**Background**

People refitting a bathroom want somewhere to hang a bath towel by the basin or shower. They don't want to see screws or collect dirt round brackets. We need a white wall-mounted towel bar that one person can fit with ordinary tools. We expect to sell 40,000 a year.

**Goals**

- A towel is fed in from above, hangs over the front and cannot slide off sideways. The clear opening is at least 500 mm long and 45 mm wide.
- No screw, cap or joint shows from the front or above.
- It carries 5 kg of wet towels all the time. It takes 7.5 kg for a short time without lasting bend or coming loose.
- It stays on when a towel is snatched upward with 30 N.
- Apart from the drilling, fitting it takes no more than 80 N of push by hand. It can be taken off again undamaged.

**Constraints**

- Size: at most 650 mm long, 45 mm high and 90 mm out from the wall.
- Mass: at most 500 g with its fixings.
- Gap between bar and wall: at most 2.5 mm.
- Wall: tile on solid masonry, with three 6 mm holes on one level line, 212.7 mm apart, as for the rest of our range. Hand drilling may put each spacing 1.5 mm out and each hole 1 mm off the line.
- Where drilling is not allowed, a bought adhesive kit replaces the screws. It needs at least 1,000 mm² of flat contact with the tile.
- Environment: wet bathroom, 10 to 40 °C, with no rust marks on the tile.
- Edges that hand or towel can touch are rounded to at least 0.5 mm.
- Cost: no more than 4.50 euros packed, without tooling.

# The design

**What a wet towel does to the wall**

The rated load is 49 N and the short overload 74 N, both on the front edge. With the front about 79 mm from the wall and the weight resting about 7 mm from it, the tipping moment is 49 × 72 = 3.5 N·m. In a bar 40 mm high, the points that resist this can be about 34 mm apart, so they see 3,500 / 34, or about 103 N. That couple shapes the fixing more than the weight does.

**A closed loop over a hidden rail**

The towel must not slide off, and no joint may show. A straight bar between two posts stops the towel but shows two joints. A loop of bent steel tube shows none. Around the smallest allowed opening, though, it takes 1.1 m of 16 × 1 mm tube, or about 410 g. That leaves 90 g for the wall fixing, and the tube still has to be welded, ground and coated. It loses on cost.

I choose a moulded plastic loop, 581 × 81 × 40 mm, with two straight runs and half-round ends. Its rear run hides a steel rail that is fixed to the wall first. The front and ends are 12 mm wide at the foot and narrow to a 3 mm rim. The rear is 14 mm wide on top. The opening is tightest at the lower edge, at 557 × 53.6 mm.

**Hollow, then closed again**

Moulded solid, the 12 mm foot would sink, and it would cool about (12 / 2.8)² = 18 times as slowly as a 2.8 mm wall. So the loop is cored from below, with a 2.8 mm outer wall and a 2.3 mm inner wall. The top 7 mm under the front rim stays solid, because the core has already narrowed to 1.1 mm there.

An open channel twists easily, and the ends carry the front run's load in twist. Cross ribs would help, but they risk sink marks on the show faces and leave pockets for dirt. Instead a 2.2 mm sole is welded into a rebate and turns the channel into a tube. Two 2.5 mm holes let it breathe and drain.

Taken as a simply supported beam, the front run sees 49 × 500 / 4 = 6.1 N·m. On a section modulus of about 1,350 mm³ that is 4.5 MPa. Twist adds to this at the ends, where I estimate 9 MPa under 74 N. ABS creeps, so I want steady stress below 10 MPa.

**A steel rail that reaches the ends**

The load enters the rear run where the half-round ends join it, 250 mm from the middle. The rail is therefore 490 mm long, although the outer holes are only 425 mm apart. It is a channel 22 mm high in 1.2 mm stainless steel 304. Mild steel coil, plated before stamping, is cheaper, but its cut edges would rust in a wet room.

Six tabs rise from the top flange, and the loop's back wall hooks behind them. Two heels at the loop's lower edge bear on the wall, and tabs and heels together take the 103 N. The outer tabs take most of it, so they are 42 mm wide. That also lets them bridge the 34 mm notches in the back wall below them.

The rail in turn tips about the lower edge of its pads, 10 mm below the screws. The two end screws share (103 × 21.5 + 49 × 7) / 10 = 256 N, or 128 N each. This is why the wall must be solid.

**Three pads between steel and tile**

A pad of glass-filled nylon fills the channel behind each slot. Tightening the screw cannot crush the channel, and the steel stays almost 3 mm off the tile. The pads are cored from the rail's side, so each keeps a closed wall face of 414 mm² for the adhesive.

The slots are 6 × 9 mm for a 4 mm screw. Two are upright and one lies flat, and one square pad opening serves both. Each pad sits 2 mm to one side of its screw. On a rail fitted upside down the notches miss the pads by 4 mm, and the loop will not go home.

**Pressing on, latching and letting go**

Set screws from below would hold surely. But a 1.2 mm sheet gives an M4 thread only 1.7 turns, and they add parts. The loop is pressed down instead:

- Four ribs rest on the top flange.
- Two more ribs and the back wall grip the rail with 0.15 mm of interference on each side, so the loop does not rattle.
- Two spring tongues carry barbs that snap under the lower flange with 0.3 mm of play.

A barb must move 0.95 mm toward the wall. The plain back face would leave a tongue's tip only 0.9 mm, so each tongue is thinned by 0.7 mm at the tip, which gives 1.6 mm. The tip swings further than the barb and needs about 1.4 mm of that. With a rail 0.2 mm too deep it needs 1.7 mm and meets the tile, so the tongue must be thinned further or the rail held closer before release. A thin blade from below frees one tongue at a time.

Only the middle pad locates the loop lengthwise, with about 0.3 mm a side. Over 30 K, ABS and steel differ by 63 × 10⁻⁶ × 30 × 245 = 0.5 mm at each rail end. The end notches leave 2 mm a side and the rail's pocket 1.8 mm.

**Making 40,000 a year**

- **Loop:** ABS coloured through, from a single-cavity mould that opens along the height. The cost aim rules out paint, so the matte surface comes from the mould. The band has 1° of draft. Gates and ejectors work from underneath. One slide from the wall side forms notches and tongues, and a window above each barb lets it through.
- **Sole:** ABS, from a two-plate mould, with a 0.4 mm ridge that melts in ultrasonic welding.
- **Rail:** progressive die from coil, then deburred and passivated. The die needs two sheet thicknesses of flat between and beyond the bends, which sets the tabs at 3.6 mm high.
- **Pads:** one shape for all three places, from a two-plate mould, heat-staked to the rail by two pegs.
- **Bought:** stock 4 × 45 mm stainless truss-head screws and 6 × 30 mm nylon plugs. The 2.5 mm head fits the 2.8 mm in front of the web.

**From bench to wall**

The factory welds the sole into the loop and stakes the pads to the rail. On site the plugs go in, the rail is screwed on loosely, levelled and tightened. The loop is then lowered over it and pressed on its rear ledge, one end after the other, until both barbs click.

**Check against the brief**

- Towel kept in, opening: met, 557 × 53.6 mm.
- Nothing showing from front or above: met, the sole's seam and the pocket's mouth face down, and the loop covers rail and screws.
- 5 kg steady, 7.5 kg short: to be tested.
- 30 N upward: to be tested.
- On by hand within 80 N: missed in the worst case if both ends are pressed at once. With tongues 16 mm long I estimate 55 N at a friction of 0.3, but 105 N at 0.6, and up to 140 N with a rail 0.2 mm off size. Pressing one end at a time about halves this. The 22 mm tongues press on the rail with only (10.8 / 16.8)³ = 27 % of the force, but the loop's own grip on the rail stays, and its share has still to be worked out.
- Removable undamaged: to be tested. Worked as a plain cantilever, a tongue 16 mm long would strain about 2.4 % as it snaps, which is high for ABS. The tongues are therefore 22 mm long, with 16.8 mm from root to barb, and strain 1.5 × 2 × 0.95 / 16.8² = 1.0 %. This also eases the push above, but the 30 N test must show that they still hold.
- Size: met, 581 mm long, 40 mm high, 81.8 mm from the wall.
- Mass: about 430 g by estimate, to be weighed.
- Wall gap: met along the straight rear run, 0.8 mm at the foot and 1.5 mm near the top, 2.1 mm at the rounded edge. The half-round ends curve away beyond 2.5 mm. Whether the limit covers them must be asked of the buyer, whose answer isn't in yet.
- Hole errors: met. The two upright slots share 1.5 mm of spacing error and still give 2.1 mm up or down, where two holes off the line can need 2 mm. The flat slot needs 2.25 of its 2.5 mm sideways; the rail follows the third hole.
- Adhesive area: met, 1,240 mm². The bond's strength is to be tested.
- Temperature: met for growth, 0.5 mm in about 1.5 mm of lengthwise play. Creep at 40 °C isn't shown, so the steady 5 kg test must run at that heat.
- Rust marks: to be tested, though all the steel is stainless.
- Edges: 0.6 mm on the band, but missed underneath, where the sole's seam and the mouth of the rail's pocket are not rounded. Before they are released, the moulds for loop and sole must round these edges to 0.5 mm. Beside the seam the loop's inner lip is only 1.1 mm wide, so rounds of 0.6 and 0.5 mm would use all of it. The widths of lip and weld land have to be worked out again, and so does the way the notches and slits run into a rounded mouth. The model still has these edges unrounded.
- Cost: not costed, so 4.50 euros packed isn't shown; all pieces, welding, staking and packing must be priced before the moulds are ordered. Unpainted ABS, one pad shape, coil stamping and stock screws serve it.

I accept some weak spots. The front droops an estimated 3.3 mm at 5 kg, and about twice that after long loading. A 50 N pull outward moves it some 13 mm, so it is no grab bar. Someone who slips may still reach for it, and holding a falling person is beyond a towel bar, so the box and the fitting sheet must warn that the bar is for towels only and must not be used as a grab bar. Pressed on its front run, the loop jams before it latches, so the fitting sheet must say to press only on the rear ledge, one end after the other. The solid rim may sink, so first shots need checking there.

design.py (build123d, millimetres) builds the pieces and their assembly, and ends with product, the parts list, where each made piece names the folder of its shop programs. Its other words: bodies: what moves as one, the first standing still; joins: how the copies of a body hold; order: each copy with the way it comes from, and how far; stands: false if it is held, hung or bolted down; mounted: what a wall, door or bench holds; set: formed after fitting; carries: the load of its use; yearly: how many are made in a year; spec: the ratings, loads, sizes and flows of such a product.

FILE: design.py
"""Wall-mounted towel bar: a hollow plastic loop that is pressed down over a steel rail screwed to the wall."""
from math import radians, tan

from build123d import *


# Loop: the band. In its own axes the length lies along X and the wall is toward +Y.
LENGTH, DEPTH, HEIGHT = 581, 81, 40
DRAFT = 1
RIM = 3  # top edge at the front and ends
LEDGE = 14  # top edge along the rear run
BLEND_R = 12  # where the sloped ends meet the rear face
EDGE_R = 0.6
FOOT = 12  # width of the front and ends at the lower edge
KNEE_Z, KNEE_R = 18, 30  # where the inner slope turns upright
END_R = DEPTH / 2
STRAIGHT = LENGTH - DEPTH
LEAN = tan(radians(DRAFT))
LEDGE_Y = END_R - HEIGHT * LEAN - LEDGE

# Loop: the hollow, cored from below
BAND_WALL, BACK_WALL = 2.8, 2  # outer wall, which feeds the rim; the same behind the rail
WALL, RIM_WALL = 2.3, 1.5  # inner wall and roof; inner wall where it meets the rim
ROOF_Z, ROOF_R = HEIGHT - WALL, 0.4
WEDGE_Z, RAMP_FROM, RAMP_TO = 33, 268, 279  # toward each end the roof ramps down under the narrow rim
RIB, RIB_DRAFT = 0.9, 0.5  # thickness at the free edge; the roots stay near 0.6 of the wall
RIB_LEAN = tan(radians(RIB_DRAFT))

# Sole: a strip welded into a rebate, which closes the front and ends to a tube that needs no ribs
SOLE, SOLE_PLAY, LAND = 2.2, 0.2, 1.2
RIDGE_IN, RIDGE_W, RIDGE_H, RIDGE_BEVEL = 0.3, 0.8, 0.4, 0.3  # energy director, drawn before it melts
REBATE = SOLE + RIDGE_H
GATE_PAD = 8  # the outer wall keeps its full width here, for the loop's gate and to centre the sole
STUB_X, STUB_ROOM = 16, 0.5  # a recess for the stub of the sole's gate
VENT_D = 2.5  # a hole toward each end lets the tube breathe and drain

# Rail: a channel with its flanges toward the wall
RAIL_L, RAIL_H = 490, 22
SHEET, BEND_R = 1.2, 1.2
STRAIGHT_LEG = 2 * SHEET  # the flat that the die needs between and beyond bends
TOP_FLANGE, TAB_H = SHEET + BEND_R + STRAIGHT_LEG, BEND_R + STRAIGHT_LEG
RAIL_DEPTH = TOP_FLANGE + BEND_R + SHEET  # to the back of the tabs
TAB_W, END_TAB_W, END_TAB_X = 8, 42, 213  # the end tabs take nearly all of the tipping load, and span the pads' notches
TABS = [(side * x, w) for side in (-1, 1) for x, w in ((44, TAB_W), (132, TAB_W), (END_TAB_X, END_TAB_W))]
NOTCH_W, NOTCH_ROOT = 3, 3.3  # the installer's centre mark
SLOT_W, SLOT_L = 6, 9
FIX_PITCH, FIX_Z = 212.7, 24.5
FIXINGS = ((-FIX_PITCH, 90), (0, 90), (FIX_PITCH, 0))  # place and angle of each slot

# The rail's seat in the rear run. The loop rests on the top flange, pulls on the tabs and leans on the wall with two heels
WALL_GAP, TAB_ROOM = 0.8, 0.3
GRIP_X, GRIP = (-162, 162), 0.15  # two ribs press on the web, and the back wall on the lower flange; each springs back by GRIP
SEAT_X, WEB_PLAY = (-240, -88, 88, 240), 0.15  # ribs that carry the weight, and stop a hard push behind the sprung ones
SEAT_Z = 7  # where the ribs' sloped feet run out
CENTRE_PLAY, PAD_ROOM, RAIL_ROOM = 0.2, 2, 2.5  # lengthwise: the loop grows from the middle pad
PAD_NOTCH_PLAY, PAD_LEAD = 0.7, 2
LEAD_W, LEAD_H = 0.7, 2  # a chamfer leads the back wall behind tabs and flange
HEEL_W, HEEL_H = 8, 4.5
BULKHEAD_X = RAIL_L / 2 + RAIL_ROOM
WALL_Y = END_R + WALL_GAP
POCKET_Y, BACK_Y = LEDGE_Y - HEIGHT * LEAN + WALL, END_R - BACK_WALL  # the pocket's mouth
RAIL_TOP = ROOF_Z - TAB_ROOM - TAB_H
RAIL_LOW, RAIL_Z = RAIL_TOP - RAIL_H, RAIL_TOP - RAIL_H / 2
FIX_RISE = FIX_Z - RAIL_Z
WEB_Y = BACK_Y - (RAIL_TOP + TAB_H) * LEAN - RAIL_DEPTH
LOW_FLANGE = BACK_Y - (RAIL_LOW + SHEET) * LEAN + GRIP - WEB_Y
EASE_L, EASE_W = 10, 0.6  # the lower flange tapers off toward the bulkheads, where the back wall is stiff

# Catches in the back wall, freed one after the other by a blade from below
CATCH_X = (-168, 168)
TONGUE_W, TONGUE_TIP, TONGUE_ROOT, TONGUE_RELIEF, SLIT = 28, 6, 28, 0.7, 2
BARB_W, BARB_GRIP, BARB_LAND, BARB_RAMP, BARB_PLAY = 10, 0.8, 0.6, 30, 0.3
BARB_Y, BARB_Z = WEB_Y + LOW_FLANGE - GRIP - BARB_GRIP, RAIL_LOW - BARB_PLAY

# Pad between rail and wall, heat-staked to the web by two pegs; its closed wall face also takes glue
PAD_L, PAD_W, PAD_R, PAD_WALL = 30, 17, 3, 1.7
PAD_KEY = 2  # the pads lie off their screws, so the loop won't go over a rail that is upside down
PAD_H = WALL_Y - WEB_Y - SHEET
NOTCH_Z = RAIL_Z + PAD_W / 2 + PAD_NOTCH_PLAY
POCKET_R, FLOOR_R = 0.8, 0.4
PEG_X = (-10, 10)
PEG_D, PEG_HOLE, PEG_LEAD, STAKE_D, STAKE_H = 2.8, 3, 0.4, 4.4, 1.4

# Truss head screw JIS B 1122 4 x 45, and its plug for a 6 mm hole drilled 40 deep
SCREW_D, SCREW_L, SCREW_PITCH, SCREW_PLAIN = 4, 45, 1.6, 15
HEAD_D, HEAD_H, HEAD_RIM = 9.4, 2.5, 0.6
CROSS_L, CROSS_W, CROSS_DEPTH = 4.4, 1, 2
PLUG_D, PLUG_L, PLUG_BORE, PLUG_LEAD = 6, 30, 3, 0.8
PLUG_MOUTH_D, PLUG_MOUTH_L = 4.2, 9
PLUG_GROOVES, GROOVE_R = range(12, 28, 3), 0.4

ON_WALL = Rot(Z=90)  # as hung, the length lies along y and the room is toward +x
STANDING = (Align.CENTER, Align.MIN)


def racetrack(half):
    """The solid that a half section, from the centre line to the front, sweeps round the loop."""
    with BuildPart() as body:
        extrude(half, STRAIGHT / 2, dir=(1, 0, 0))
        revolve(half.moved(Pos(STRAIGHT / 2, 0, 0)), Axis((STRAIGHT / 2, 0, 0), (0, 0, 1)), 90)
        mirror(about=Plane.YZ)
        mirror(about=Plane.XZ)
    return body.part


def outside(inset=0):
    """All that lies within the band's outer face, or so far inside it."""
    r = END_R - inset
    with BuildSketch(Plane.YZ) as half:
        Polygon((0, 0), (0, HEIGHT), (-r + HEIGHT * LEAN, HEIGHT), (-r, 0), align=None)
    return racetrack(half.sketch)


def opening(grow=0, grow_top=0):
    """The towel opening: sloped at the front and ends, flat at the rear, and blended between them."""
    past = 5
    low = END_R - FOOT + grow
    knee = low + KNEE_Z * LEAN
    slope = (END_R - HEIGHT * LEAN - RIM + grow_top - knee) / (HEIGHT - KNEE_Z)
    with BuildSketch(Plane.YZ) as half:
        Polygon((0, -past), (0, HEIGHT + past), (-knee - (HEIGHT + past - KNEE_Z) * slope, HEIGHT + past),
                (-knee, KNEE_Z), (-low + past * LEAN, -past), align=None)
        fillet(half.vertices().group_by(Axis.Y)[1], KNEE_R)
    rear = Plane((0, LEDGE_Y + grow, HEIGHT), z_dir=(0, 1, -LEAN))
    body = racetrack(half.sketch)
    with BuildPart() as room:
        add(body)
        split(bisect_by=rear, keep=Keep.BOTTOM)
        corners = room.faces().sort_by(Axis.Y)[-1].edges().filter_by(lambda e: e.length < HEIGHT)
        fillet(corners, BLEND_R + grow)
    return room.part


def band():
    """The loop before it is cored."""
    body, hole = outside(), opening()
    with BuildPart() as ring:
        add(body)
        add(hole, mode=Mode.SUBTRACT)
        faces = ring.faces().sort_by(Axis.Z)
        fillet(faces[0].edges() + faces[-1].edges(), EDGE_R)
        # Heels that bear on the wall
        with BuildSketch([Plane.YZ.offset(side * (BULKHEAD_X + HEEL_W / 2)) for side in (-1, 1)]):
            Polygon((END_R - 1, 0), (WALL_Y, 0), (WALL_Y, HEEL_H), (END_R - 1, 3 * HEEL_H), align=None)
        extrude(amount=HEEL_W / 2, both=True)
    return ring.part


def rib(foot):
    """A drafted blade across the rear run, from its free edge up into the roof."""
    root = RIB / 2 + (HEIGHT - foot) * RIB_LEAN
    with BuildPart() as blade:
        with BuildSketch(Plane.XZ):
            Polygon((-RIB / 2, foot), (RIB / 2, foot), (root, HEIGHT), (-root, HEIGHT), align=None)
        extrude(amount=-END_R)
    return blade.part


def web_rib(face, reach=0):
    """Stands before the rail's web, and reaches so far over its top flange; the sloped foot leads the rail in."""
    blade = rib(SEAT_Z)
    with BuildPart() as seat:
        with BuildSketch(Plane.YZ):
            Polygon((LEDGE_Y, SEAT_Z), (POCKET_Y, SEAT_Z), (face, RAIL_LOW + SHEET + BEND_R), (face, HEIGHT), (LEDGE_Y, HEIGHT), align=None)
            if reach:
                Polygon((face, RAIL_TOP), (WEB_Y + reach, RAIL_TOP), (WEB_Y + reach + TAB_H * LEAN, HEIGHT), (face, HEIGHT), align=None)
        extrude(amount=WALL, both=True)
        add(blade, mode=Mode.INTERSECT)
    return seat.part


def channel():
    """The hollow in the front and ends, from one bulkhead round to the other."""
    inner, hole = outside(BAND_WALL), opening(WALL, RIM_WALL)
    with BuildPart() as room:
        Box(LENGTH, DEPTH, WEDGE_Z, align=(Align.CENTER, Align.CENTER, Align.MIN))
        with BuildSketch(Plane.XZ):
            Polygon((-RAMP_TO, WEDGE_Z), (RAMP_TO, WEDGE_Z), (RAMP_FROM, ROOF_Z), (-RAMP_FROM, ROOF_Z), align=None)
        extrude(amount=-END_R)
        add(inner, mode=Mode.INTERSECT)
        add(hole, mode=Mode.SUBTRACT)
        roof = room.faces().filter_by(GeomType.PLANE).filter_by(lambda face: face.normal_at().Z > 0.5)
        fillet(roof.edges(), ROOF_R)
        Box(2 * BULKHEAD_X, END_R, HEIGHT, align=(Align.CENTER, Align.MIN, Align.MIN), mode=Mode.SUBTRACT)
    return room.part


def pocket():
    """The hollow for the rail, between the bulkheads."""
    with BuildPart() as room:
        with BuildSketch(Plane.YZ) as section:
            Polygon((POCKET_Y, 0), (BACK_Y, 0), (BACK_Y - ROOF_Z * LEAN, ROOF_Z), (POCKET_Y + ROOF_Z * LEAN, ROOF_Z), align=None)
            fillet(section.vertices().group_by(Axis.Y)[-1], TAB_ROOM)
        extrude(amount=BULKHEAD_X, both=True)
    return room.part


def rebate(inset=0):
    """Plan of the step round the channel's mouth, or of what lies so far inside it."""
    lip = WALL - LAND + inset
    with BuildSketch() as hole:
        SlotCenterToCenter(STRAIGHT, 2 * (END_R - FOOT + lip))
        split(bisect_by=Plane.XZ.offset(HEIGHT * LEAN - LEDGE_Y - lip))
        fillet(hole.vertices().group_by(Axis.Y)[-1], BLEND_R + lip)
    with BuildSketch() as plan:
        SlotCenterToCenter(STRAIGHT, 2 * (END_R - BAND_WALL + LAND - inset))
        add(hole.sketch, mode=Mode.SUBTRACT)
        Rectangle(2 * (BULKHEAD_X - RIDGE_IN + inset) - RIDGE_W, END_R, align=STANDING, mode=Mode.SUBTRACT)
        with Locations((0, BAND_WALL - END_R - GATE_PAD / 2)):
            Circle(GATE_PAD / 2 + inset, mode=Mode.SUBTRACT)
    return plan.sketch


def lead_in():
    """The chamfer inside the back wall's lower edge."""
    with BuildPart() as wedge:
        with BuildSketch(Plane.YZ):
            Polygon((BACK_Y - LEAD_W, 0), (BACK_Y + LEAD_W, 0), (BACK_Y - LEAD_W, 2 * LEAD_H), align=None)
        extrude(amount=RAIL_L / 2, both=True)
    return wedge.part


def make_loop():
    ring, rooms, step, wedge = band(), [channel(), pocket()], rebate(), lead_in()
    seat, grip, bulkhead = web_rib(WEB_Y - WEB_PLAY, TOP_FLANGE), web_rib(WEB_Y + GRIP), rib(REBATE)
    with BuildPart() as hollow:
        add(rooms)
        # Rebate for the sole
        extrude(step, REBATE)
        with Locations((STUB_X, BAND_WALL - LAND - END_R, SOLE / 2)):
            Box(GATE_PAD, 2 * STUB_ROOM, SOLE)
        # Ribs round the rail
        for blade, places in ((seat, SEAT_X), (grip, GRIP_X), (bulkhead, (-BULKHEAD_X, BULKHEAD_X))):
            with Locations([(x, 0) for x in places]):
                add(blade, mode=Mode.SUBTRACT)
    with BuildPart() as loop:
        add(ring)
        add([hollow.part, wedge], mode=Mode.SUBTRACT)
        # Notches for the pads, and two spring tongues with a window over each barb
        with BuildSketch(Plane.XZ.offset(-END_R)):
            for x, _ in FIXINGS:
                with Locations((x + PAD_KEY, 0)):
                    Rectangle(PAD_L + 2 * (PAD_ROOM if x else CENTRE_PLAY), NOTCH_Z, align=STANDING)
            with Locations((PAD_KEY, 0)):
                Trapezoid(PAD_L + 2 * (CENTRE_PLAY + PAD_LEAD), 3 * PAD_LEAD, 60, align=STANDING)
            with Locations([(x, 0) for x in CATCH_X]):
                Rectangle(TONGUE_W + 2 * SLIT, TONGUE_ROOT, align=STANDING)
            with Locations([(x, TONGUE_TIP) for x in CATCH_X]):
                Rectangle(TONGUE_W, HEIGHT, align=STANDING, mode=Mode.SUBTRACT)
            with Locations([(x, BARB_Z) for x in CATCH_X]):
                Rectangle(BARB_W, ROOF_Z - BARB_Z, align=STANDING)
        extrude(amount=END_R - BARB_Y, mode=Mode.SUBTRACT)
        # Room for the tongues to bend toward the wall
        with BuildSketch([Plane.YZ.offset(x) for x in CATCH_X]):
            Polygon((END_R - TONGUE_TIP * LEAN - TONGUE_RELIEF, TONGUE_TIP), (END_R, TONGUE_TIP), (END_R, TONGUE_ROOT),
                    (END_R - TONGUE_ROOT * LEAN, TONGUE_ROOT), align=None)
        extrude(amount=TONGUE_W / 2, both=True, mode=Mode.SUBTRACT)
        # Barbs under the rail's lower flange
        ramp = (BACK_Y - BARB_Y) / tan(radians(BARB_RAMP))
        with BuildSketch([Plane.YZ.offset(x) for x in CATCH_X]):
            Polygon((BARB_Y, BARB_Z), (BARB_Y, BARB_Z - BARB_LAND), (BACK_Y, BARB_Z - BARB_LAND - ramp), (BACK_Y, BARB_Z), align=None)
        extrude(amount=BARB_W / 2, both=True)
    return loop.part


def make_sole():
    plan, ridge = rebate(SOLE_PLAY), rebate(RIDGE_IN) - rebate(RIDGE_IN + RIDGE_W)
    with BuildPart() as sole:
        extrude(plan, SOLE)
        with Locations([(side * STRAIGHT / 2, FOOT / 2 - END_R, SOLE) for side in (-1, 1)]):
            Hole(VENT_D / 2)
        # Energy director all round the top face; it meets the rebate's lands and the bulkheads
        extrude(Pos(0, 0, SOLE) * ridge, RIDGE_H)
        chamfer(sole.edges().group_by(Axis.Z)[-1], RIDGE_BEVEL)
    return sole.part


def make_rail():
    """Origin: the middle of the web's room side; the flanges point along +Y."""
    top, outer_r = RAIL_H / 2, BEND_R + SHEET
    with BuildPart() as rail:
        # Channel
        with BuildSketch(Plane.YZ) as section:
            Polygon((0, -top), (LOW_FLANGE, -top), (LOW_FLANGE, SHEET - top), (SHEET, SHEET - top),
                    (SHEET, top - SHEET), (TOP_FLANGE, top - SHEET), (TOP_FLANGE, top), (0, top), align=None)
            fillet(section.vertices().group_by(Axis.X)[1], BEND_R)
            fillet(section.vertices().group_by(Axis.X)[0], outer_r)
        extrude(amount=RAIL_L / 2, both=True)
        corners = rail.edges().filter_by(Axis.Z).group_by(Axis.Y)[-1]
        chamfer(corners, EASE_L, EASE_W, reference=rail.faces().sort_by(Axis.Y)[-1])
        # Tabs, bent up from the top flange's edge
        for x, width in TABS:
            with BuildSketch(Plane.YZ.offset(x)):
                with Locations((TOP_FLANGE, top + BEND_R)):
                    Circle(outer_r)
                    Circle(BEND_R, mode=Mode.SUBTRACT)
                    Rectangle(outer_r, outer_r, align=(Align.MIN, Align.MAX), mode=Mode.INTERSECT)
                with Locations((RAIL_DEPTH, top + BEND_R)):
                    Rectangle(SHEET, STRAIGHT_LEG, align=(Align.MAX, Align.MIN))
            extrude(amount=width / 2, both=True)
        # Centre notch
        with BuildSketch(Plane.XY.offset(top)):
            with Locations((0, NOTCH_ROOT + NOTCH_W)):
                SlotOverall(2 * NOTCH_W, NOTCH_W, rotation=90)
        extrude(amount=-SHEET, mode=Mode.SUBTRACT)
        # Fixing slots, and holes for the pads' pegs
        with BuildSketch(Plane.XZ):
            for x, angle in FIXINGS:
                with Locations((x, FIX_RISE)):
                    SlotOverall(SLOT_L, SLOT_W, rotation=angle)
                    with Locations([(u, 0) for u in PEG_X]):
                        Circle(PEG_HOLE / 2)
        extrude(amount=-SHEET, mode=Mode.SUBTRACT)
    return rail.part


def make_pad(staked=True):
    """Stands on its wall face, with the screw on the Z axis. As moulded, its pegs are longer by what goes into their heads."""
    top, middle = Plane.XY.offset(PAD_H), (PAD_KEY, -FIX_RISE)
    with BuildPart() as pad:
        with BuildSketch(top):
            with Locations(middle):
                RectangleRounded(PAD_L, PAD_W, PAD_R)
        extrude(amount=-PAD_H, taper=DRAFT)
        # Pockets, cored from the rail's side, round a frame for the screw and a rib under each peg
        with BuildSketch(top) as pockets:
            with Locations(middle):
                Rectangle(PAD_L - 2 * PAD_WALL, PAD_W - 2 * PAD_WALL)
            Rectangle(SLOT_L + 2 * PAD_WALL, 2 * PAD_W, mode=Mode.SUBTRACT)
            Rectangle(2 * PAD_L, PEG_HOLE, mode=Mode.SUBTRACT)
            with Locations((0, PAD_WALL - PAD_W / 2 - FIX_RISE)):
                Rectangle(SLOT_L, (PAD_W - SLOT_L) / 2 + FIX_RISE - 2 * PAD_WALL, align=STANDING)
            fillet(pockets.vertices(), POCKET_R)
        extrude(amount=PAD_WALL - PAD_H, taper=DRAFT, mode=Mode.SUBTRACT)
        fillet(pad.faces().filter_by(Plane.XY).group_by(Axis.Z)[1].edges(), FLOOR_R)
        # One opening serves the upright and the lying slot
        with BuildSketch():
            RectangleRounded(SLOT_L, SLOT_L, SLOT_W / 2)
        extrude(amount=PAD_H, taper=-DRAFT / 2, mode=Mode.SUBTRACT)
        # Pegs through the rail's web
        radius, height = (STAKE_D / 2, STAKE_H) if staked else (PEG_D / 2, STAKE_H * (STAKE_D / PEG_D) ** 2)
        for r, z, h in ((PEG_D / 2, PAD_H, SHEET), (radius, PAD_H + SHEET, height)):
            with BuildSketch(Plane.XY.offset(z)):
                with Locations([(x, 0) for x in PEG_X]):
                    Circle(r)
            extrude(amount=h)
        chamfer(pad.edges().group_by(Axis.Z)[-1], PEG_LEAD)
    return pad.part


def make_screw():
    with BuildPart() as screw:
        with BuildSketch(Plane.XZ):
            with BuildLine():
                Polyline((0, HEAD_H), (0, -SCREW_L), (SCREW_D / 2, SCREW_D - SCREW_L), (SCREW_D / 2, 0), (HEAD_D / 2, 0), (HEAD_D / 2, HEAD_RIM))
                TangentArc((0, HEAD_H), (HEAD_D / 2, HEAD_RIM), tangent=(1, 0))
            make_face()
        revolve()
        with BuildSketch(Plane.XY.offset(HEAD_H)):
            Rectangle(CROSS_L, CROSS_W)
            Rectangle(CROSS_W, CROSS_L)
        extrude(amount=-CROSS_DEPTH, mode=Mode.SUBTRACT)
    return screw.part


def make_plug():
    with BuildPart() as plug:
        Cylinder(PLUG_D / 2, PLUG_L, align=(Align.CENTER, Align.CENTER, Align.MAX))
        chamfer(plug.edges().sort_by(Axis.Z)[0], PLUG_LEAD)
        CounterBoreHole(PLUG_BORE / 2, PLUG_MOUTH_D / 2, PLUG_MOUTH_L)
        # Gripping ribs
        with Locations([(0, 0, -z) for z in PLUG_GROOVES]):
            Torus(PLUG_D / 2, GROOVE_R, mode=Mode.SUBTRACT)
    return plug.part


if __name__ == "__main__":
    loop, sole, rail, pad, screw, plug = make_loop(), make_sole(), make_rail(), make_pad(), make_screw(), make_plug()
    assembly = Compound(children=[
        ON_WALL * loop,  # Loop-1
        ON_WALL * sole,  # Sole-1
        ON_WALL * Location((0, WEB_Y, RAIL_Z)) * rail,  # Rail-1
        *[ON_WALL * Location((x, WALL_Y, FIX_Z), (90, 0, 0)) * pad for x, _ in FIXINGS],  # Pad
        *[ON_WALL * Location((x, WEB_Y, FIX_Z), (90, 0, 0)) * screw for x, _ in FIXINGS],  # Screw
        *[ON_WALL * Location((x, WALL_Y, FIX_Z), (90, 0, 0)) * plug for x, _ in FIXINGS],  # Wall plug
    ])

PADS, SCREWS, PLUGS = ([f"{name}-{n + 1}" for n in range(len(FIXINGS))] for name in ("Pad", "Screw", "Wall plug"))

product = {
    "name": "Wall-mounted bathroom towel bar",
    "yearly": 40000,
    "pieces": {  # the box also holds a glue kit that can take the screws' place
        "Loop": {"folder": "loop", "material": "ABS", "finish": "white plastic"},
        "Sole": {"folder": "sole", "material": "ABS", "finish": "white plastic"},
        "Rail": {"folder": "rail", "material": "stainless steel 304", "finish": "stainless steel"},
        "Pad": {"folder": "pad", "material": "PA6-GF30", "finish": "light grey plastic", "set": True},
        "Screw": {"bought": "truss head tapping screw JIS B 1122 4 x 45, stainless A2", "material": "stainless steel 304", "finish": "stainless steel",
                  "threads": [{"male": True, "d": SCREW_D, "pitch": -SCREW_PITCH, "from": [0, 0, -SCREW_PLAIN], "to": [0, 0, -SCREW_L]}]},
        "Wall plug": {"bought": "nylon wall plug 6 x 30", "material": "PA6", "finish": "light grey plastic"},
    },
    "bodies": {"bar": ["Loop-1", "Sole-1", "Rail-1", *PADS, *SCREWS, *PLUGS]},
    "joins": [["Sole-1", "Loop-1", "weld"], ["Loop-1", "Rail-1", "snap"], *[[pad, "Rail-1", "stake"] for pad in PADS]],
    "order": [
        {"put": PLUGS},
        {"group": "carrier", "steps": [{"put": ["Rail-1"]}, {"put": PADS, "from": [-1, 0, 0], "travel": 15}]},
        {"put": ["@carrier"], "from": [1, 0, 0], "travel": 30},
        {"put": SCREWS, "from": [1, 0, 0], "travel": SCREW_L + 5},
        {"group": "band", "steps": [{"put": ["Loop-1"]}, {"put": ["Sole-1"], "from": [0, 0, -1], "travel": 10}]},
        {"put": ["@band"], "from": [0, 0, 1], "travel": HEIGHT + 5},  # pressed home on the ledge, one end after the other
    ],
    "stands": False,
    "mounted": [*PADS, *SCREWS],  # the loop's two heels also press on the wall
    "carries": [{"on": ["Loop-1"], "newtons": 49}],
    "spec": {
        "use": "bathroom, wet",
        "size": [None, LENGTH, HEIGHT],
        "grams": 430,
        "loads": [{"on": "Loop-1", "newtons": 49, "way": [0, 0, -1], "at": [END_R - RIM, 0, HEIGHT]},
                  {"on": "Loop-1", "newtons": 30, "way": [0, 0, 1], "at": [END_R - FOOT, 0, 0]}],
    },
}
